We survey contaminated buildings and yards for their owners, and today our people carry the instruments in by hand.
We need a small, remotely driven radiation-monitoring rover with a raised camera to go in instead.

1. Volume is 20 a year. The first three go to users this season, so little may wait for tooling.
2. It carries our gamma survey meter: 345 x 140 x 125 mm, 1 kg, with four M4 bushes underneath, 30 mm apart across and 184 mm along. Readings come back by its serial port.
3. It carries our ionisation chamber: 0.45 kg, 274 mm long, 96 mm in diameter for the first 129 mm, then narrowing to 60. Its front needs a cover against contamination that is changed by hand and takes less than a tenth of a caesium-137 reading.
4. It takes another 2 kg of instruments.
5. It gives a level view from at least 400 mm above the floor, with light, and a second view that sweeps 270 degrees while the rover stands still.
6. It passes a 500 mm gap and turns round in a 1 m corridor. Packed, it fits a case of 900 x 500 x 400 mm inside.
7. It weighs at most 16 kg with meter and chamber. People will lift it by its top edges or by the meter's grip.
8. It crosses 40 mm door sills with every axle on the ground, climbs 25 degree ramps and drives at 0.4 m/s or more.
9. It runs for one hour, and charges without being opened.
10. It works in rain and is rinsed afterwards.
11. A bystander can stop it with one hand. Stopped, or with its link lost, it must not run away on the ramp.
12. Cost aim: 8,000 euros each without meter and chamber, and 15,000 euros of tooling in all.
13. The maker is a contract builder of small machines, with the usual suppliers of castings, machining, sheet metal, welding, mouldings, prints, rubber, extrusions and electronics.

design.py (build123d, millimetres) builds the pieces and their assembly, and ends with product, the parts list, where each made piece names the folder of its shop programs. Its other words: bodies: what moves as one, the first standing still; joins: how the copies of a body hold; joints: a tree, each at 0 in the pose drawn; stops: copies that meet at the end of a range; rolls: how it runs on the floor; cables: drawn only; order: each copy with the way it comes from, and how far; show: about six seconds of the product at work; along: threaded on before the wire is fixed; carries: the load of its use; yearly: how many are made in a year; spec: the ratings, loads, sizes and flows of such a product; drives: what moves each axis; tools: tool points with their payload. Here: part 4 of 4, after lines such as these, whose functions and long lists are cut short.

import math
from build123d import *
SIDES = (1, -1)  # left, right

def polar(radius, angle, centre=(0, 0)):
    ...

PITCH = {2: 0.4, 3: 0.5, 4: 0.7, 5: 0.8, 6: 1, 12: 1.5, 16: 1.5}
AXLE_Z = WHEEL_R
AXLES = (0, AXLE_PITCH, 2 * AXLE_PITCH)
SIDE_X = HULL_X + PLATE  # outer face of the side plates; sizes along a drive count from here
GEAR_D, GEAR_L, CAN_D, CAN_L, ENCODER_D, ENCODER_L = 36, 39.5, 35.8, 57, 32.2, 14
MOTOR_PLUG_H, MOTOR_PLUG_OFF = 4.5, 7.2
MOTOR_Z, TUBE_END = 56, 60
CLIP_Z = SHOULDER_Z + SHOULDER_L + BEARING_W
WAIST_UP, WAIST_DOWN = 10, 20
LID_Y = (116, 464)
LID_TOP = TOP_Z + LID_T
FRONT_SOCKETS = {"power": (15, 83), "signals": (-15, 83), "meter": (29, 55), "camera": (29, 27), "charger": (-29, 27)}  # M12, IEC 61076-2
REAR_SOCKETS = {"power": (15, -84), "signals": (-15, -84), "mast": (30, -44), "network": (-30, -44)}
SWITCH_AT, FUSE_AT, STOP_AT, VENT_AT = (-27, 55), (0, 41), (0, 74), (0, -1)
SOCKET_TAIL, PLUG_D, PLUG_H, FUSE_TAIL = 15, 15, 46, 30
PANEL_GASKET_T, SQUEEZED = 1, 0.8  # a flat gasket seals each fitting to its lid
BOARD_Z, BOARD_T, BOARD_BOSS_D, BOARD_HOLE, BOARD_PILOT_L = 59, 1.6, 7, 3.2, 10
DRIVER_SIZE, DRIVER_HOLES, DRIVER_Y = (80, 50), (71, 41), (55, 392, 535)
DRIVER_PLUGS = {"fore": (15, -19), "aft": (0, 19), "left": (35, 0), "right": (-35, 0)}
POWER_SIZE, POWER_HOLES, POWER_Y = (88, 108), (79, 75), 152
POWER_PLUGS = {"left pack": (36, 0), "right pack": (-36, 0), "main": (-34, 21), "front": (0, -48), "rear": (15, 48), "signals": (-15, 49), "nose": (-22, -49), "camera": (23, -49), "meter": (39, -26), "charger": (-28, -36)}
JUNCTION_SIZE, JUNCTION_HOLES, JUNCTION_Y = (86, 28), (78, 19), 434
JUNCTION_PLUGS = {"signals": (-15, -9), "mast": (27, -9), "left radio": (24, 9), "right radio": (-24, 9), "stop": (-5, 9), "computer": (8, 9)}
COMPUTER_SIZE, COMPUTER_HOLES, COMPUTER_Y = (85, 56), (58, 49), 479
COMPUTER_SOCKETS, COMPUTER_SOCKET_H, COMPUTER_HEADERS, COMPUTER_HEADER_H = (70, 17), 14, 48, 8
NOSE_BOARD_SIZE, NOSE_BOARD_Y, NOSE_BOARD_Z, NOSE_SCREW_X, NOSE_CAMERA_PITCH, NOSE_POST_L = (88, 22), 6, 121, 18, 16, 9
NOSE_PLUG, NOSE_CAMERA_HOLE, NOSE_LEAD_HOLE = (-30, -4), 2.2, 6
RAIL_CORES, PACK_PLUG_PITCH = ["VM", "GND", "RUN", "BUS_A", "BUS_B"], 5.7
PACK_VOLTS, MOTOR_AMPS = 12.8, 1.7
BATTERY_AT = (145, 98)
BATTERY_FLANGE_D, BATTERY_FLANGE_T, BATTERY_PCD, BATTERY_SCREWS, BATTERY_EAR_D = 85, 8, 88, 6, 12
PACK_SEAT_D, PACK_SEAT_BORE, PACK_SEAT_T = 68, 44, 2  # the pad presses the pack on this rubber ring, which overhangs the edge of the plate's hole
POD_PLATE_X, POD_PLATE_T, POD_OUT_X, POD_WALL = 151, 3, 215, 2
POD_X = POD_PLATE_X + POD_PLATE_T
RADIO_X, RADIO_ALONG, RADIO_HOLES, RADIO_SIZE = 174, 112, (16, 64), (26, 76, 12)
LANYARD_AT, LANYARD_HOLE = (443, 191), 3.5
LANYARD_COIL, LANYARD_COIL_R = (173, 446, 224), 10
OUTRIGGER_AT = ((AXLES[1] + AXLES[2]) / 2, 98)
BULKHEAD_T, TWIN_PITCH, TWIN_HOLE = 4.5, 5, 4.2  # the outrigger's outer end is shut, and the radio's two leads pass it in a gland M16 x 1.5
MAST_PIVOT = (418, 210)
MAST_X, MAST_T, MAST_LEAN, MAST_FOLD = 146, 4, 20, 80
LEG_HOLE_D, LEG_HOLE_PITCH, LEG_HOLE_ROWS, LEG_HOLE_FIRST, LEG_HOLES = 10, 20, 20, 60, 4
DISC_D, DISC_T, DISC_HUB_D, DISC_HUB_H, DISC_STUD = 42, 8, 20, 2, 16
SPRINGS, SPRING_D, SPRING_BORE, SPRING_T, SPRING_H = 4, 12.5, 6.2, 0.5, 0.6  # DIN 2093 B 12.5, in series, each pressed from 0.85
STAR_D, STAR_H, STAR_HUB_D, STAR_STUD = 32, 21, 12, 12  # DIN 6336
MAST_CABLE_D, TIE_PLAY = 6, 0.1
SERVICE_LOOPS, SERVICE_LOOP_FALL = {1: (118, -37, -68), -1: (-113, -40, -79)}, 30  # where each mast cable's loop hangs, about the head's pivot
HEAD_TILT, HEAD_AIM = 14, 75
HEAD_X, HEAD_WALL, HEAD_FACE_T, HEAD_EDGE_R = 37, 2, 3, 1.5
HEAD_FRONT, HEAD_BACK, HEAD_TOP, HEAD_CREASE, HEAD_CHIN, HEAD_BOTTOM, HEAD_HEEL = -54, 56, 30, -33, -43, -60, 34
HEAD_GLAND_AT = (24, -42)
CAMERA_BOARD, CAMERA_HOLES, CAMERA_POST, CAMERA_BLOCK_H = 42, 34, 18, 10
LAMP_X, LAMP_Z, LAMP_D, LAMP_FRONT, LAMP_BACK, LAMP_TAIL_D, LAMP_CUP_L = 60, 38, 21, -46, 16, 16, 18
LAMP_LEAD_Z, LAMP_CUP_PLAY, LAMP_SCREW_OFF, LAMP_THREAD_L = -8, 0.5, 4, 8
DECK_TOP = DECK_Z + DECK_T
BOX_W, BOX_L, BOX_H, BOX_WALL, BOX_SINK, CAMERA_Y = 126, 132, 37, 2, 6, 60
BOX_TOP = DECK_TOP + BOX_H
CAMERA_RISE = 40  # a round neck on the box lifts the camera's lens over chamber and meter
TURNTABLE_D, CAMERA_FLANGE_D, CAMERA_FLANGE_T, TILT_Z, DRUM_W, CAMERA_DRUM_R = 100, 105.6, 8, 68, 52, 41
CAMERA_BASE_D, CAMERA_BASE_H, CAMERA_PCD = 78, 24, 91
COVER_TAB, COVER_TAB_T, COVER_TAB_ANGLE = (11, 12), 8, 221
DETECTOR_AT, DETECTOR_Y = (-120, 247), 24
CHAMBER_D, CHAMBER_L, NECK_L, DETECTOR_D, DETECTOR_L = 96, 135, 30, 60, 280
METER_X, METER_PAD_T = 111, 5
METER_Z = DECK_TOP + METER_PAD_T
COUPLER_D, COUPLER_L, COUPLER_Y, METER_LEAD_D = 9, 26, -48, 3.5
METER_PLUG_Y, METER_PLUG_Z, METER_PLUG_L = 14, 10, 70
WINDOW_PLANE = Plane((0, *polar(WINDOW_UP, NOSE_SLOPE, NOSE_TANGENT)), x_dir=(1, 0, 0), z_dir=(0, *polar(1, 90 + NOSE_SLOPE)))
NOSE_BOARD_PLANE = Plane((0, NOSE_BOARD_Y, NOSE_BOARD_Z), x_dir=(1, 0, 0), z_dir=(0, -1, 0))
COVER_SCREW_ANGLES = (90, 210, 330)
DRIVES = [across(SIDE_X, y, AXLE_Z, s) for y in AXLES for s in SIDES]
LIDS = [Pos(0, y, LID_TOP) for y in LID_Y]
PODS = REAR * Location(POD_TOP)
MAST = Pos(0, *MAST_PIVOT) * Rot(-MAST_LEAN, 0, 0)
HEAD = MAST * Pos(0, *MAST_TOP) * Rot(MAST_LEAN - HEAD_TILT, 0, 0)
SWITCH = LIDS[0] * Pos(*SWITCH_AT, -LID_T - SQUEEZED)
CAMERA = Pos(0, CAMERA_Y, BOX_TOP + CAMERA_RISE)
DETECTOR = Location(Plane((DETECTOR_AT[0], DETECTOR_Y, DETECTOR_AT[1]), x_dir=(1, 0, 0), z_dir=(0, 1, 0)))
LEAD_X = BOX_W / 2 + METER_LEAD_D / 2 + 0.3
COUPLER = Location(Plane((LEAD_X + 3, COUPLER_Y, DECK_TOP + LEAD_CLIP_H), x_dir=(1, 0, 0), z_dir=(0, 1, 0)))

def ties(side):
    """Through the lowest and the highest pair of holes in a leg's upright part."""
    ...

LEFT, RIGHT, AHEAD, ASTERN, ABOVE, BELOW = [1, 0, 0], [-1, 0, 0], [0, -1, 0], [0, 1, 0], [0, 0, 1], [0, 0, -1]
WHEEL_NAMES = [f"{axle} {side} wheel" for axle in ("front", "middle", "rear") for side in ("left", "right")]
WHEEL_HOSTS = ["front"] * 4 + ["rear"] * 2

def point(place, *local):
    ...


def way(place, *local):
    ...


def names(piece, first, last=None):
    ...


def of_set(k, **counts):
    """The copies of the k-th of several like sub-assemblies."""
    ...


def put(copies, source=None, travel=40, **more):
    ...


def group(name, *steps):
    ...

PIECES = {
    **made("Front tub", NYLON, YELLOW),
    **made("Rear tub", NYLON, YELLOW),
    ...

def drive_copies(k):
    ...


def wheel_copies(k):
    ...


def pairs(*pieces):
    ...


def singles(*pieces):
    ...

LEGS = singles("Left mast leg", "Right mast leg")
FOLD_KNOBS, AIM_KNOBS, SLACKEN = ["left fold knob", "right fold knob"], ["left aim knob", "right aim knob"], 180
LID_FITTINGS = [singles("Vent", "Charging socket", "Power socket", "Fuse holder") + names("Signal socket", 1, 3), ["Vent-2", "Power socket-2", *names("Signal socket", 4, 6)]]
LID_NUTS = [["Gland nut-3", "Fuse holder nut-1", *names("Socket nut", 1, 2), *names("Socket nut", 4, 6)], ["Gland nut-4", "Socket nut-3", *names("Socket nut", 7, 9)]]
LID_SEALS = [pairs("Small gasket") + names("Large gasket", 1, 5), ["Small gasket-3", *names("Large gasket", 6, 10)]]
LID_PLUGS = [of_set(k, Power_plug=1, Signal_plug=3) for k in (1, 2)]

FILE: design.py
BODIES = {
    "front": singles("Front tub"),
    "rear": singles("Rear tub", "Rear lid", "Junction board", "Computer", "Left pod", "Right pod", "Stop button body", "Stop button nut", "Stop button contacts")
    + pairs("Rear plate", "Waist bush", "Stop pad", "Outrigger", "Twin gland", "Pod plate", "Pod gasket", "Radio", "Fold stop") + names("Hull screw", 15, 24) + names("Driver board", 2, 3) + names("Board screw", 11, 26)
    + names("Lid insert", 9, 16) + names("Lid gasket", 2) + names("Lid screw", 3, 10) + names("Outrigger screw", 1, 16) + names("Pod screw", 1, 12) + names("Pod insert", 1, 12)
    + names("Vent", 3, 4) + names("Gland nut", 5, 6) + names("Small gasket", 5, 6) + names("Large gasket", 11, 12)
    + LID_SEALS[1] + LID_FITTINGS[1] + LID_NUTS[1] + LID_PLUGS[1] + names("Radio screw", 1, 8) + names("Sealing washer", 1, 8) + names("Disc spring", 1, 2 * SPRINGS) + drive_copies(5) + drive_copies(6),
    **{name: wheel_copies(k) for k, name in enumerate(WHEEL_NAMES, 1)},
    "mast": LEGS + pairs("Clinch nut", "Friction washer") + names("Cable tie", 1, 4),
    "head": singles("Head housing", "Head face", "Head window", "Mast camera") + pairs("Pivot insert", "Stop insert", "Aim stop", "Lamp body", "Lamp lens", "Lamp screw")
    + names("Friction washer", 3, 4) + names("Face screw", 1, 4) + names("Board screw", 27, 30) + pairs("Gland", "Gland nut"),
    **{name: [copy] for name, copy in zip(FOLD_KNOBS + AIM_KNOBS, pairs("Disc knob", "Star knob"))},
    "camera yoke": singles("Camera yoke"),
    "camera drum": singles("Camera drum", "Camera window"),
    "stop button": singles("Stop button head"),
    "switch lever": singles("Main switch lever"),
}

POD_SHELLS = singles("Left pod", "Right pod")
JOINS = [
    *[[f"{piece}-{k}", f"Rim-{k}", "glue"] for k in range(1, 7) for piece in ("Rim ring", "Paddle tyre", "Lug tyre")],
    # the bearings are pressed against the housing's shoulder; the axle is a push fit (h6) in them, held by its collar and its circlip
    *[[race, f"Bearing housing-{k}", "press"] for k in range(1, 7) for race in of_set(k, Bearing_outer_ring=2, Shaft_seal=1)],
    *[[race, f"Stub axle-{k}", "press"] for k in range(1, 7) for race in of_set(k, Bearing_inner_ring=2)],
    *[[f"Shaft circlip-{k}", f"Stub axle-{k}", "snap"] for k in range(1, 7)],
    # the inserts are knurled and melted in, and the clinch nuts and studs hold by their undercut
    *[[insert, f"Rim-{k}", "press"] for k in range(1, 7) for insert in of_set(k, Rim_insert=4)],
    *[[insert, hull, "press"] for k, hull in enumerate(singles("Front tub", "Rear tub"), 1) for insert in of_set(k, Lid_insert=8)],
    *[[insert, shell, "press"] for k, shell in enumerate(POD_SHELLS, 1) for insert in of_set(k, Pod_insert=6)],
    *[[insert, "Head housing-1", "press"] for insert in pairs("Pivot insert", "Stop insert")],
    *[[copy, leg, "press"] for copy, leg in zip(pairs("Clinch nut"), LEGS)],
    *[[stud, "Deck-1", "press"] for stud in names("Bearer stud", 1, 4)],
    # pins or pilots place these joints, screws carry them, and a bed of polyurethane sealant makes them tight
    *[[plate, f"{end} tub-1", "glue"] for end in ("Front", "Rear") for plate in pairs(f"{end} plate")],
    *[[f"Outrigger-{k}", f"{plate}-{k}", "glue"] for k in (1, 2) for plate in ("Rear plate", "Pod plate")],
    # the face lies on a bead of silicone that sticks to one side only, and comes off with its screws
    ["Head face-1", "Head housing-1", "glue"],
    # both bushes are bonded in together on one mandrel, which puts their bores in line
    *[[copy, "Rear tub-1", "glue"] for copy in pairs("Waist bush", "Stop pad")],
    *[[pad, "Deck-1", "glue"] for pad in pairs("Meter pad")],
    *[[lens, "Nose window-1", "glue"] for lens in pairs("Window lens")],
    *[[pad, seat, "glue"] for pad, seat in zip(pairs("Battery pad", "Battery seat"), pairs("Battery can", "Front plate"))],
    *[[washer, seat, "glue"] for washer, seat in zip(names("Friction washer", 1, 4), LEGS + 2 * singles("Head housing"))],
    *[[*singles(a, b), "glue"] for a, b in (("Nose window", "Front tub"), ("Head window", "Head face"), ("Label plate", "Camera box"), ("Cover top", "Cover tube"), ("Cover tab", "Cover tube"), ("Lead clip", "Deck"))],
    ["Lead clip-1", "Lead coupler-1", "clamp"],
    *[[tie, leg, "tie"] for k, leg in enumerate(LEGS, 1) for tie in of_set(k, Cable_tie=2)],
    *[[clamp, "Detector-1", "clamp"] for clamp in singles("Front clamp", "Rear clamp")],
    *[["Cap O-ring-1", copy, "press"] for copy in singles("Detector cap", "Detector")],
]

JOINTS = [
    {"name": "waist", "type": "hinge", "on": "front", "moves": "rear", "at": [0, AXLES[1], AXLE_Z], "axis": LEFT, "range": [-WAIST_DOWN, WAIST_UP], "holds_by": "load", "lifted": True},  # the ground moves it, as over a kerb
    *[{"name": name, "type": "hinge", "on": host, "moves": name, "at": point(place, 0, 0, CLIP_Z), "axis": LEFT} for name, host, place in zip(WHEEL_NAMES, WHEEL_HOSTS, DRIVES)],
    {"name": "mast fold", "type": "hinge", "on": "rear", "moves": "mast", "at": [0, *MAST_PIVOT], "axis": RIGHT, "range": [0, MAST_FOLD], "after": dict.fromkeys(FOLD_KNOBS, SLACKEN), "holds_by": ["Friction washer-1", "Pod plate-1"]},
    {"name": "head aim", "type": "hinge", "on": "mast", "moves": "head", "at": point(HEAD, 0, 0, 0), "axis": LEFT, "range": [0, HEAD_AIM], "after": dict.fromkeys(AIM_KNOBS, SLACKEN), "holds_by": ["Friction washer-3", LEGS[0]]},
    *[{"name": name, "type": "screw", "on": host, "moves": name, "at": point(place, 0, 0, 0), "axis": out, "pitch": PITCH[6], "range": [0, 360 * stud], "comes_out": True}
      for knobs, host, place, stud in ((FOLD_KNOBS, "mast", MAST, DISC_STUD), (AIM_KNOBS, "head", HEAD, STAR_STUD)) for name, out in zip(knobs, (LEFT, RIGHT))],
    {"name": "pan", "type": "hinge", "on": "front", "moves": "camera yoke", "at": point(CAMERA, 0, 0, 0), "axis": ABOVE, "range": [-160, 160]},
    {"name": "tilt", "type": "hinge", "on": "camera yoke", "moves": "camera drum", "at": point(CAMERA, 0, 0, TILT_Z), "axis": RIGHT, "range": [-30, 60]},
    {"name": "stop button", "type": "slide", "on": "rear", "moves": "stop button", "at": point(LIDS[1], *STOP_AT, 0), "axis": BELOW, "range": [0, 4], "holds_by": singles("Stop button head", "Stop button body")},
    {"name": "main switch", "type": "hinge", "on": "front", "moves": "switch lever", "at": point(SWITCH, 0, 0, 7.8), "axis": ASTERN, "range": [0, 26], "holds_by": singles("Main switch lever", "Main switch body")},
]

STOPS = [
    {"joint": "waist", "at": -WAIST_DOWN, "between": ["Stop pad-1", "Front tub-1"]},
    {"joint": "waist", "at": WAIST_UP, "between": ["Stop pad-2", "Front tub-1"]},
    *[{"joint": "mast fold", "at": end, "between": ["Fold stop-1", LEGS[0]]} for end in (0, MAST_FOLD)],
    *[{"joint": "head aim", "at": end, "between": ["Aim stop-1", LEGS[0]]} for end in (0, HEAD_AIM)],
]


def drive_steps(k):
    out, back = way(DRIVES[k - 1], 0, 0, 1), way(DRIVES[k - 1], 0, 0, -1)
    bearing = lambda j: put(of_set(j, Bearing_outer_ring=1, Bearing_inner_ring=1), out, 60)
    # No press force passes the balls. The inner bearing goes onto the bare axle by its inner ring, and into the housing by its outer ring, under a sleeve
    # that clears the axle's head; the outer bearing follows under a sleeve that bears on both rings, with the axle's head and the housing on a stepped anvil.
    return [group(f"journal {k}", put(f"Stub axle-{k}"), bearing(2 * k - 1)),
            group(f"axle {k}", put(f"Bearing housing-{k}"), put(f"@journal {k}", back, 80), bearing(2 * k), put(f"Shaft circlip-{k}", out), put(f"Shaft seal-{k}", out)),
            group(f"drive {k}", put(f"Drive tube-{k}"), put(f"Tube O-ring-{k}", back), put(of_set(k, Gearbox=1, Motor=1, Motor_shaft=1), back, 100), put(of_set(k, Motor_screw=4), out),
                  put(f"Coupling hub-{k}", out), put(f"Coupling disc-{k}", out), put(f"Housing O-ring-{k}", out), put(f"@axle {k}", out), put(of_set(k, Housing_screw=4), out, 60)),
            put(f"@drive {k}", out, 140), put(of_set(k, Flange_screw=4), out, 140)]


def wheel_steps(k):
    out, back = way(DRIVES[k - 1], 0, 0, 1), way(DRIVES[k - 1], 0, 0, -1)
    return [group(f"wheel {k}", put(f"Rim-{k}"), put(of_set(k, Rim_insert=4), back, 140), put(f"Hub-{k}", back, 140), put(of_set(k, Hub_screw=4), back, 140), put(f"Rim ring-{k}", back),
                  put(f"Paddle tyre-{k}", out, 150), put(f"Lug tyre-{k}", out)),
            put(f"@wheel {k}", out, 150), put(f"Wheel washer-{k}", out), put(f"Wheel screw-{k}", out)]


def pod_steps(k, shell, out, back):
    up = way(PODS, 0, 0, 1)
    return [group(f"shell {k}", put(shell), put(of_set(k, Pod_insert=6), back), put(f"Radio-{k}", path=[[-40 * c for c in up], [50 * c for c in back]]),
                  put(of_set(k, Sealing_washer=4), up), put(of_set(k, Radio_screw=4), up), put(f"Pod gasket-{k}", back)),
            group(f"pod {k}", put(f"Pod plate-{k}"), put(f"Small gasket-{k + 4}", back), put(f"Vent-{k + 2}", back), put(f"Gland nut-{k + 4}", out),
                  put(f"Outrigger-{k}", back), put(of_set(k + 2, Outrigger_screw=4), out), put(f"Large gasket-{k + 10}", out), put(f"Twin gland-{k}", out),
                  put(f"@shell {k}", out), put(of_set(k, Pod_screw=6), back), put(f"Rear plate-{k}", back), put(of_set(k, Outrigger_screw=4), back))]


def battery_steps(k, out, back):
    return [group(f"can {k}", put(f"Battery can-{k}"), put(f"Battery pad-{k}", back, 110), put(f"Battery pack-{k}", back, 110), put(f"Can O-ring-{k}", back)),
            put(f"Battery seat-{k}", out), put(f"@can {k}", out), put(of_set(k, Can_screw=BATTERY_SCREWS), out, 110)]


HEAD_AHEAD, HEAD_ASTERN = way(HEAD, 0, -1, 0), way(HEAD, 0, 1, 0)
HANDS = ((1, LEFT, RIGHT), (2, RIGHT, LEFT))
ORDER = [
    put("Front tub-1"), put(names("Lid insert", 1, 8), ABOVE),
    group("nose", put("Nose board-1"), put("Nose camera-1", AHEAD), put(pairs("Nose camera screw"), ASTERN)),
    put("Nose window-1", way(Location(WINDOW_PLANE), 0, 0, 1)), put(pairs("Window lens"), way(Location(WINDOW_PLANE), 0, 0, 1)),
    *[step for k, out, _ in HANDS for step in (put(f"Front plate-{k}", out), put(of_set(k, Hull_screw=7), out))],
    put("@nose", path=[[0, 0, -4], [0, 60, 0], [0, 0, 50]]), put(pairs("Board screw"), path=[[0, 40, 0], [0, 0, 40]]),
    *pod_steps(1, "Left pod-1", LEFT, RIGHT), *pod_steps(2, "Right pod-1", RIGHT, LEFT),
    group("rear hull", put("Rear tub-1"), put(names("Lid insert", 9, 16), ABOVE), put("Stop pad-1", ABOVE), put("Stop pad-2", BELOW),
          *[step for k, out, _ in HANDS for step in (put(f"Waist bush-{k}", out), put(f"@pod {k}", out), put(names("Hull screw", 10 + 5 * k, 14 + 5 * k), out, 160))]),
    put("@rear hull", ASTERN, 130),
    *[step for k in (3, 4, 1, 2, 5, 6) for step in drive_steps(k)],
    put(names("Driver board", 1, 3) + singles("Power board", "Junction board", "Computer"), ABOVE, 110), put(names("Board screw", 3, 26), ABOVE, 110), put(pairs("Lid gasket"), ABOVE),
    group("front lid", put("Front lid-1"), put(LID_SEALS[0], ABOVE), put(LID_FITTINGS[0], ABOVE), put(LID_NUTS[0], BELOW), put("Small gasket-4", BELOW),
          put(singles("Main switch body", "Main switch lever"), path=[[0, 0, -14], [2.5, 0, 0], [0, 0, -30]]), put("Main switch nut-1", ABOVE)),
    group("rear lid", put("Rear lid-1"), put(LID_SEALS[1], ABOVE), put(LID_FITTINGS[1], ABOVE), put(LID_NUTS[1], BELOW),
          put(singles("Stop button body", "Stop button head"), ABOVE), put("Stop button nut-1", BELOW), put("Stop button contacts-1", BELOW)),
    put("@front lid", ABOVE, 60), put("@rear lid", ABOVE, 60), put(names("Lid screw", 1, 10), ABOVE), put(pairs("Post shim"), ABOVE), put(names("Standoff", 1, 6), ABOVE),
    group("camera", put("Camera box-1"), put("Label plate-1", AHEAD), put(singles("Camera base", "Camera yoke", "Camera drum", "Camera window"), ABOVE), put(names("Camera screw", 1, 3), BELOW, 90)),
    group("deck", put("Deck-1"), put(names("Bearer stud", 1, 4), ABOVE), put(singles("Front bearer", "Rear bearer"), BELOW), put(names("Bearer nut", 1, 4), BELOW),
          put(singles("Front clamp", "Rear clamp") + pairs("Meter pad"), ABOVE), put("@camera", ABOVE), put(names("Clamp screw", 1, 6), BELOW)),
    put("@deck", ABOVE), put(pairs("Deck screw"), ABOVE), put(names("Box screw", 1, 4), ABOVE, 60),
    group("cover", put("Cover tube-1"), put("Cover top-1", ABOVE), put("Cover tab-1", way(Rot(0, 0, COVER_TAB_ANGLE), 1, 0, 0))),
    put("@cover", ABOVE, 130),
    *[put(f"Camera screw-{k}", way(Rot(0, 0, angle), 1, 0, 0), 20) for k, angle in enumerate(COVER_SCREW_ANGLES, 4)],
    put(singles("Detector", "Detector plug"), AHEAD, 320), put(pairs("Pinch screw"), ABOVE), group("cap", put("Detector cap-1"), put("Cap O-ring-1", ASTERN)), put("@cap", AHEAD, 80),
    put(singles("Meter case", "Meter cover", "Meter display", "Meter plug") + names("Meter key", 1, 6), ABOVE), put(names("Meter screw", 1, 4), BELOW),
    put("Lead clip-1", ABOVE), put("Lead coupler-1", AHEAD),
    group("face", put("Head face-1"), put("Head window-1", HEAD_AHEAD), put("Mast camera-1", HEAD_ASTERN), put(names("Board screw", 27, 30), HEAD_ASTERN)),
    group("head", put("Head housing-1"),
          *[step for k, out, back in HANDS for step in (
              put(of_set(k, Pivot_insert=1, Stop_insert=1), out), put(f"Aim stop-{k}", out), put(f"Friction washer-{k + 2}", out), put(f"Gland-{k}", out, 70),
              put(f"Gland nut-{k}", path=[[12 * c for c in back], [100 * c for c in HEAD_AHEAD]]), put(of_set(k, Lamp_body=1, Lamp_lens=1), HEAD_AHEAD), put(f"Lamp screw-{k}", HEAD_ASTERN))],
          put("@face", HEAD_AHEAD, 50), put(pairs("Face screw"), HEAD_AHEAD), put(names("Face screw", 3, 4), way(HEAD, 0, 0, -1))),
    *[group(f"leg {k}", put(LEGS[k - 1]), put(f"Clinch nut-{k}", back), put(f"Friction washer-{k}", out)) for k, out, back in HANDS],
    group("mast", put("@head"), *[step for k, out, _ in HANDS for step in (put(f"@leg {k}", out), put(f"Star knob-{k}", out))]),
    put("@mast", ABOVE, 80),
    *[step for k, out, back in HANDS for step in (*[put(spring, out) for spring in of_set(k, Disc_spring=SPRINGS)], put(f"Disc knob-{k}", out), put(f"Fold stop-{k}", back))],
    put(LID_PLUGS[0] + LID_PLUGS[1], ABOVE, 60),
    put(names("Cable tie", 1, 4), in_place="tied"),
    *[step for hand in HANDS for step in battery_steps(*hand)],
    *[step for k in range(1, 7) for step in wheel_steps(k)],
]


def run(body, *corners_, bend=12):
    """A stretch of cable that is fast to one body: straight lines with round corners."""
    spots = [Vector(p) for p in corners_]
    heads = [(b - a).normalized() for a, b in zip(spots, spots[1:])]
    marks = [(spots[0], heads[0])]
    for spot, before, after in zip(spots[1:], heads, heads[1:]):
        back = bend * math.tan(math.radians(before.get_angle(after)) / 2)
        marks += [(spot - before * back, before), (spot + after * back, after)]
    marks.append((spots[-1], heads[-1]))
    marks = [mark for mark, last in zip(marks, [None, *marks]) if not last or (mark[0] - last[0]).length > 1]
    return [[body, [round(c, 2) for c in spot], [round(c, 3) for c in head]] for spot, head in marks]


def cable(d, *stretches, finish="black rubber"):
    return {"d": d, "finish": finish, "through": [mark for stretch in stretches for mark in stretch]}


def plug(plugs, name, board_y, z=BOARD_Z + BOARD_T):
    return (plugs[name][0], plugs[name][1] + board_y, z)


def drop(plugs, name, board_y, z):
    """From height z down into a plug."""
    return [plug(plugs, name, board_y, z), plug(plugs, name, board_y)]


def on_lid(k, at, z):
    return (at[0], at[1] + LID_Y[k], z)


def socket(side, row, z=BOARD_Z + BOARD_T + COMPUTER_SOCKET_H):
    return (side * COMPUTER_SOCKETS[0] / 2, COMPUTER_Y + row * COMPUTER_SOCKETS[1] / 2, z)


def header(x, z=BOARD_Z + BOARD_T + COMPUTER_HEADER_H):
    return (x, COMPUTER_Y + COMPUTER_HEADERS / 2, z)


def beside(spot, dx=0, dy=0):
    return (spot[0] + dx, spot[1] + dy, spot[2])


MOTOR_SOCKET_X = SIDE_X + MOTOR_Z - GEAR_L - CAN_L - ENCODER_L
TAIL_Z, PLUG_Z, LOOP_Z, ARCH_H = LID_TOP + SQUEEZED - SOCKET_TAIL, LID_TOP + SQUEEZED + PLUG_H, 206, 86
CAMERA_BACK = HEAD_FRONT + HEAD_FACE_T + CAMERA_POST + BOARD_T + CAMERA_BLOCK_H
RADIO_LOOP_X = 196
WIRE_D = 2.8  # a single core of 1.5 mm2


def motor_lead(axle, side):
    """Six cores of 0.25 mm2."""
    y, z, toward = AXLES[axle], AXLE_Z + side * MOTOR_PLUG_OFF, 1 if DRIVER_Y[axle] > AXLES[axle] else -1
    start = [(side * MOTOR_SOCKET_X, y, z), (-side * 2, y, z), (-side * 2, y + toward * 26, max(z, AXLE_Z))]
    end = drop(DRIVER_PLUGS, "left" if side > 0 else "right", DRIVER_Y[axle], AXLE_Z + 7)
    if axle == 1:  # this one bends with the waist
        return cable(4.5, run("front", *start[:2], beside(start[1], dy=14), bend=13.5), run("rear", (side * 26, y + 62, AXLE_Z + 12), *end, bend=13.5))
    return cable(4.5, run(WHEEL_HOSTS[2 * axle], *start, *end, bend=13.5))


def pack_leads(side):
    """Plus, minus and the thermistor's pair, with a turn of slack, so that the pack comes out far enough to be unplugged."""
    (x, y, z), (pack_y, pack_z) = plug(POWER_PLUGS, "left pack" if side > 0 else "right pack", POWER_Y), BATTERY_AT
    high, low, bend = pack_z + 10, pack_z - 7, 3 * WIRE_D
    turn = ((SIDE_X + PACK_SEAT_T - 8, pack_z), (52, pack_z), (34, high), (12, high), (12, low))
    return [cable(d, run("front", *[(side * px, pack_y + 4 * row, pz) for px, pz in turn], *[(x + side * out * PACK_PLUG_PITCH / 2, y + row * PACK_PLUG_PITCH / 2, pz) for pz in (low, z)], bend=bend))
            for d, row, out in ((WIRE_D, -1, 1), (2, 0, -1), (WIRE_D, 1, 1))]


def pigtail(d, k, start, turn, end):
    """From a lid out to turn and back under itself to its plug, so that the lid lifts far enough for a hand."""
    high, low = start[2] - 3 * d, start[2] - 9 * d
    return cable(d, run(("front", "rear")[k], start, (*start[:2], high), (*turn, high), (*turn, low), (*end[:2], low), end, bend=3 * d))


def front_pigtail(d, name, turn, to=None):
    return pigtail(d, 0, on_lid(0, FRONT_SOCKETS[name], TAIL_Z), turn, plug(POWER_PLUGS, to or name, POWER_Y))


def rear_pigtail(d, name, turn, end):
    return pigtail(d, 1, on_lid(1, REAR_SOCKETS[name], TAIL_Z), turn, end)


def waist_loop(name):
    """A cordset that arches over the waist, 280 long between its plugs; the full droop takes 247 with bends of three diameters."""
    (x, front, _), (_, back, _) = on_lid(0, FRONT_SOCKETS[name], 0), on_lid(1, REAR_SOCKETS[name], 0)
    half, marks = (back - front) / 2, []
    for body, angle in (("front", 0), ("front", 30), ("rear", 150), ("rear", 180)):
        c, s = polar(1, angle)
        marks.append([body, [x, round(front + half * (1 - c), 2), round(PLUG_Z + ARCH_H * s, 2)], [0, round(s, 3), round(c, 3)]])
    return cable(6.8, marks)


def mast_cable(side, name):
    """From its gland it hangs in a service loop ahead of the leg's knee, 180 long to the upper tie; the head's full aim takes 168.
    Tied fast to the inside of the leg, it goes on through a second loop, for the fold, to its plug on the rear lid."""
    head = [point(HEAD, *p) for p in ((side * 6, CAMERA_BACK, -10), (side * 6, 2, -10), (side * 6, *HEAD_GLAND_AT), (side * (HEAD_X + 22), *HEAD_GLAND_AT))]
    out, down = polar(1, -SERVICE_LOOP_FALL)
    crown = [["head", point(HEAD, *SERVICE_LOOPS[side]), way(HEAD, side * out, 0, down)]]
    leg = [point(tie, 0, 0, -MAST_CABLE_D / 2 - TIE_PLAY) for tie in ties(side)[::-1]]
    loop = [(side * 116, MAST_PIVOT[0] + 18, LOOP_Z), (side * 76, MAST_PIVOT[0] + 70, LOOP_Z), on_lid(1, REAR_SOCKETS[name], LOOP_Z + 12)]
    return cable(MAST_CABLE_D, run("head", *head, bend=20), crown, run("mast", *leg), run("rear", *loop, on_lid(1, REAR_SOCKETS[name], PLUG_Z), bend=20))


def lanyard():
    """A wire with one coil of slack, looped through the left leg's lowest hole and a hole of the pod plate."""
    marks = [["mast", point(ties(1)[0], LEG_HOLE_ROWS / 2 + 2, 0, MAST_T), [0.7, 0, -0.7]]]
    for k, angle in enumerate((210, 330, 90, 170)):
        (x, z), (dx, dz) = polar(LANYARD_COIL_R, angle, LANYARD_COIL[::2]), polar(1, angle + 90)
        marks.append(["rear", [round(x, 2), LANYARD_COIL[1] + 2 * k, round(z, 2)], [round(dx, 3), 0, round(dz, 3)]])
    return cable(1.6, marks, [["rear", [x, *LANYARD_AT], RIGHT] for x in (POD_X, POD_PLATE_X)], finish="blackened steel")


def lamp_lead(side):
    x, top = side * LAMP_X, LAMP_Z + LAMP_SCREW_OFF
    return cable(2.5, run("head", *[point(HEAD, *p) for p in ((x, LAMP_BACK, top), (x, 40, top), (x, 40, LAMP_LEAD_Z), (x, 0, LAMP_LEAD_Z), (side * 30, 0, LAMP_LEAD_Z), (side * 8, 0, 4), (side * 8, CAMERA_BACK, 4))], bend=10))


def radio_leads(side):
    """The network lead to the computer, and supply and video from the junction board: each has a loop in the pod, and passes gland and outrigger."""
    def way_in(s):
        y, z = OUTRIGGER_AT[0] + s * TWIN_PITCH / 2, OUTRIGGER_AT[1]
        radio = point(PODS, side * (RADIO_X + 8), RADIO_ALONG + s * 28, -POD_WALL - RADIO_SIZE[2])
        return [radio, (side * RADIO_LOOP_X, y + s * 36, z - 24), (side * RADIO_LOOP_X, y, z), (side * 50, y, z)]

    supply = drop(JUNCTION_PLUGS, "left radio" if side > 0 else "right radio", JUNCTION_Y, 82)
    return [cable(4, run("rear", *way_in(1), socket(side, -1, OUTRIGGER_AT[1]), socket(side, -1), bend=12)), cable(3.5, run("rear", *way_in(-1), *supply, bend=10.5))]


METER_PLUG_AT = (METER_X, METER_PLUG_Y - METER_PLUG_L, METER_Z + METER_PLUG_Z)
FUSE_TAGS = [beside(on_lid(0, FUSE_AT, LID_TOP + SQUEEZED - FUSE_TAIL), s * 3) for s in SIDES]
SWITCH_TAGS = [point(SWITCH, x, 0, -28) for x in (0, -9.5)]
MAIN_PINS = [beside(plug(POWER_PLUGS, "main", POWER_Y), dy=-s * PACK_PLUG_PITCH / 2) for s in SIDES]
CAMERA_LEAD_X, CAMERA_LEAD_Z, STOP_LEAD_Z = FRONT_SOCKETS["camera"][0], BOX_TOP - 14, 105
CABLES = [
    *[motor_lead(axle, side) for axle in range(3) for side in SIDES],
    *[lead for side in SIDES for lead in pack_leads(side)],
    # from the packs through fuse and main switch, and back to the power board
    pigtail(WIRE_D, 0, FUSE_TAGS[0], (32, 200), MAIN_PINS[0]),
    cable(WIRE_D, run("front", FUSE_TAGS[1], *[(x, y, z - 3 * WIRE_D) for x, y, z in (FUSE_TAGS[1], SWITCH_TAGS[0])], SWITCH_TAGS[0], bend=3 * WIRE_D)),
    pigtail(WIRE_D, 0, SWITCH_TAGS[1], (-60, 121), MAIN_PINS[1]),
    front_pigtail(5, "power", (15, 122), "rear"),
    front_pigtail(5, "signals", (-15, 100)),
    front_pigtail(4, "camera", (29, 70)),
    front_pigtail(3.5, "meter", (48, 85)),
    front_pigtail(3, "charger", (-40, 75)),
    cable(5, run("front", *drop(POWER_PLUGS, "front", POWER_Y, 84)[::-1], *drop(DRIVER_PLUGS, "aft", DRIVER_Y[0], 84), bend=15)),
    waist_loop("power"),
    waist_loop("signals"),
    rear_pigtail(5, "power", (15, 440), plug(DRIVER_PLUGS, "fore", DRIVER_Y[1])),
    rear_pigtail(5, "signals", (-15, 470), plug(JUNCTION_PLUGS, "signals", JUNCTION_Y)),
    rear_pigtail(4, "mast", (27, 485), plug(JUNCTION_PLUGS, "mast", JUNCTION_Y)),
    rear_pigtail(4, "network", (-35, 530), socket(-1, 1)),
    cable(5, run("rear", *drop(DRIVER_PLUGS, "aft", DRIVER_Y[1], 96)[::-1], *drop(DRIVER_PLUGS, "fore", DRIVER_Y[2], 96), bend=20)),
    cable(3, run("rear", *[beside(p, 6) for p in drop(DRIVER_PLUGS, "aft", DRIVER_Y[2], 83)[::-1]], header(-10, 83), header(-10))),  # the bus ends at the computer
    cable(3.5, run("rear", *drop(JUNCTION_PLUGS, "computer", JUNCTION_Y, 85)[::-1], header(4, 85), header(4))),
    cable(3, run("rear", on_lid(1, STOP_AT, LID_TOP - 30), on_lid(1, STOP_AT, STOP_LEAD_Z), (0, 592, STOP_LEAD_Z), (-22, 592, STOP_LEAD_Z), (-22, 520, STOP_LEAD_Z), *drop(JUNCTION_PLUGS, "stop", JUNCTION_Y, STOP_LEAD_Z), bend=9)),
    mast_cable(1, "mast"),
    mast_cable(-1, "network"),
    *[lamp_lead(side) for side in SIDES],
    *[lead for side in SIDES for lead in radio_leads(side)],
    cable(3, run("front", point(Location(NOSE_BOARD_PLANE), *NOSE_PLUG, 0), (NOSE_PLUG[0], 50, NOSE_BOARD_Z + NOSE_PLUG[1]), *[beside(p, -2) for p in drop(POWER_PLUGS, "nose", POWER_Y, 84)])),
    cable(3, run("front", (0, NOSE_BOARD_Y - BOARD_T, NOSE_BOARD_Z), (0, 30, NOSE_BOARD_Z), (-20, 70, 96), *[beside(p, 2) for p in drop(POWER_PLUGS, "nose", POWER_Y, 78)])),
    cable(4.5, run("front", *[(CAMERA_LEAD_X, CAMERA_Y + 20, z) for z in (BOX_TOP + CAMERA_RISE - CAMERA_BASE_H, CAMERA_LEAD_Z)], *[on_lid(0, FRONT_SOCKETS["camera"], z) for z in (CAMERA_LEAD_Z, PLUG_Z)], bend=13.5)),
    cable(METER_LEAD_D, run("front", METER_PLUG_AT, (METER_X, -70, METER_PLUG_AT[2]), point(COUPLER, 0, 0, -70 - COUPLER_Y), point(COUPLER, 0, 0, COUPLER_L + 3), (LEAD_X, 0, DECK_TOP + 2), (LEAD_X, 130, DECK_TOP + 2),
                            (LEAD_X - 4, 160, LOOP_Z + 4), *[on_lid(0, FRONT_SOCKETS["meter"], z) for z in (LOOP_Z + 4, PLUG_Z)], bend=10.5)),
    cable(4, run("front", point(DETECTOR, 0, 0, DETECTOR_L + 40), (DETECTOR_AT[0], 372, DETECTOR_AT[1] + 2), (-70, 384, 266), (0, 396, 250), (70, 370, 236), (80, 306, 232), bend=20)),
    lanyard(),
]

product = {
    "name": "Six-wheel radiation-monitoring rover",
    "yearly": 20,
    "pieces": PIECES,
    "bodies": BODIES,
    "joins": JOINS,
    "joints": JOINTS,
    "stops": STOPS,
    "drives": [
        *[{"joint": name, "by": of_set(k, Gearbox=1, Motor_shaft=1), "rated": 3, "peak": 3.6, "speed": 360} for k, name in enumerate(WHEEL_NAMES, 1)],
        {"joint": "pan", "by": singles("Camera base", "Camera yoke"), "rated": 0.1, "peak": 0.15, "speed": 60},
        {"joint": "tilt", "by": singles("Camera yoke", "Camera drum"), "rated": 0.1, "peak": 0.15, "speed": 45},
    ],
    "tools": [{"on": "Deck-1", "at": [0, LID_Y[0], DECK_TOP], "payload_kg": 2}],
    "rolls": {"along": AHEAD, "wheels": [[name, *of_set(k, Paddle_tyre=1, Lug_tyre=1)] for k, name in enumerate(WHEEL_NAMES, 1)]},

    # Battery rail: 25.6 V, 12 A peak, from two packs in series, by 23 A plugs, through the 12.5 A fuse and the main switch on the front lid.
    #   Switched off, nothing draws on either pack: the tap between them is read through a switch that opens with the logic rail.
    # Motor rail: 25.6 V, 10.2 A peak, from the battery rail through a soft-start transistor and then a 16 A relay, which closes before current flows.
    #   Both are held on by the RUN line, which passes the supervisor's switch and the stop button. The supervisor reads RUN and the voltage behind each,
    #   so it finds one that sticks; after a stop it holds RUN off until the operator resets it.
    #   Front motors: driver board 1 (two bridges limited to 1.7 A), 3.4 A by a 5 A fuse and the short lead from the power board.
    #   Middle and rear motors: driver boards 2 and 3, 6.8 A by a 10 A fuse, the left loop over the waist and the lead between them.
    #   A relay on each driver board drops with RUN and shorts both motors, so that a stopped rover only creeps on a slope.
    #   After a lost link the supervisor keeps RUN on, and the driver boards hold the wheels by their encoders.
    #   Each motor's six-core lead also brings 5 V to its encoder and the two channels back; boards, pan-tilt camera and computer share an RS-485 pair.
    # Front system rail: 12 V, 1 A, from a converter on the power board, fed with 0.75 A at most by a 2 A resettable fuse, which holds 1.25 A at 70 C.
    #   Pan-tilt camera with its own motor drivers 0.8 A (its socket on the lid); nose camera 0.1 A (its lead to the nose plug); nose lamps 0.1 A.
    # Rear system rail: 12 V, 1.6 A, from a converter on the junction board, fed with 0.95 A at most by a second such fuse and two cores of the right loop.
    #   Computer 0.5 A (its lead); each radio 0.2 A (its own lead from the junction board, through the outrigger and its gland, beside its network lead);
    #   mast camera 0.2 A and spot lamps 0.5 A (left mast cable: 12 V, ground and the lamps' switched return; the right one is the camera's network lead).
    # Video: the nose camera's reaches the left radio and the pan-tilt camera's the right one, by the right loop and the junction board.
    # Logic rail: 5 V, 0.1 A, from a converter on the power board and on each driver board. The meter has its own cell, and feeds its detector; its lead carries data.
    # Charger: 29.2 V, 1.5 A, from its socket through a 2.6 A resettable fuse, the supervisor's charge switch and a diode to the packs. It also feeds the
    #   supervisor, which so reads both packs and their thermistors with the main switch off, and bleeds 37 mA from the fuller pack until they are level.
    "cables": CABLES,
    "order": ORDER,
    "show": [
        {"light": True, "seconds": 0.3},
        {"move": {"roll": 500}, "seconds": 1.4},
        {"move": {"pan": 70, "tilt": 40, "waist": WAIST_UP}, "seconds": 1.2},
        {"move": {"pan": -100, "tilt": -15, "waist": 0}, "seconds": 1.6},
        {"move": {"roll": 0, "pan": 0, "tilt": 0, **dict.fromkeys(FOLD_KNOBS + AIM_KNOBS, SLACKEN)}, "seconds": 1.4},
        {"move": {"mast fold": 60, "head aim": 60}, "seconds": 1},
    ],
    "carries": [{"on": ["Deck-1"], "newtons": 25}],
    "spec": {
        "grams": 12500,
        "volts": 2 * PACK_VOLTS,
        "run_hours": 1,
    },
}
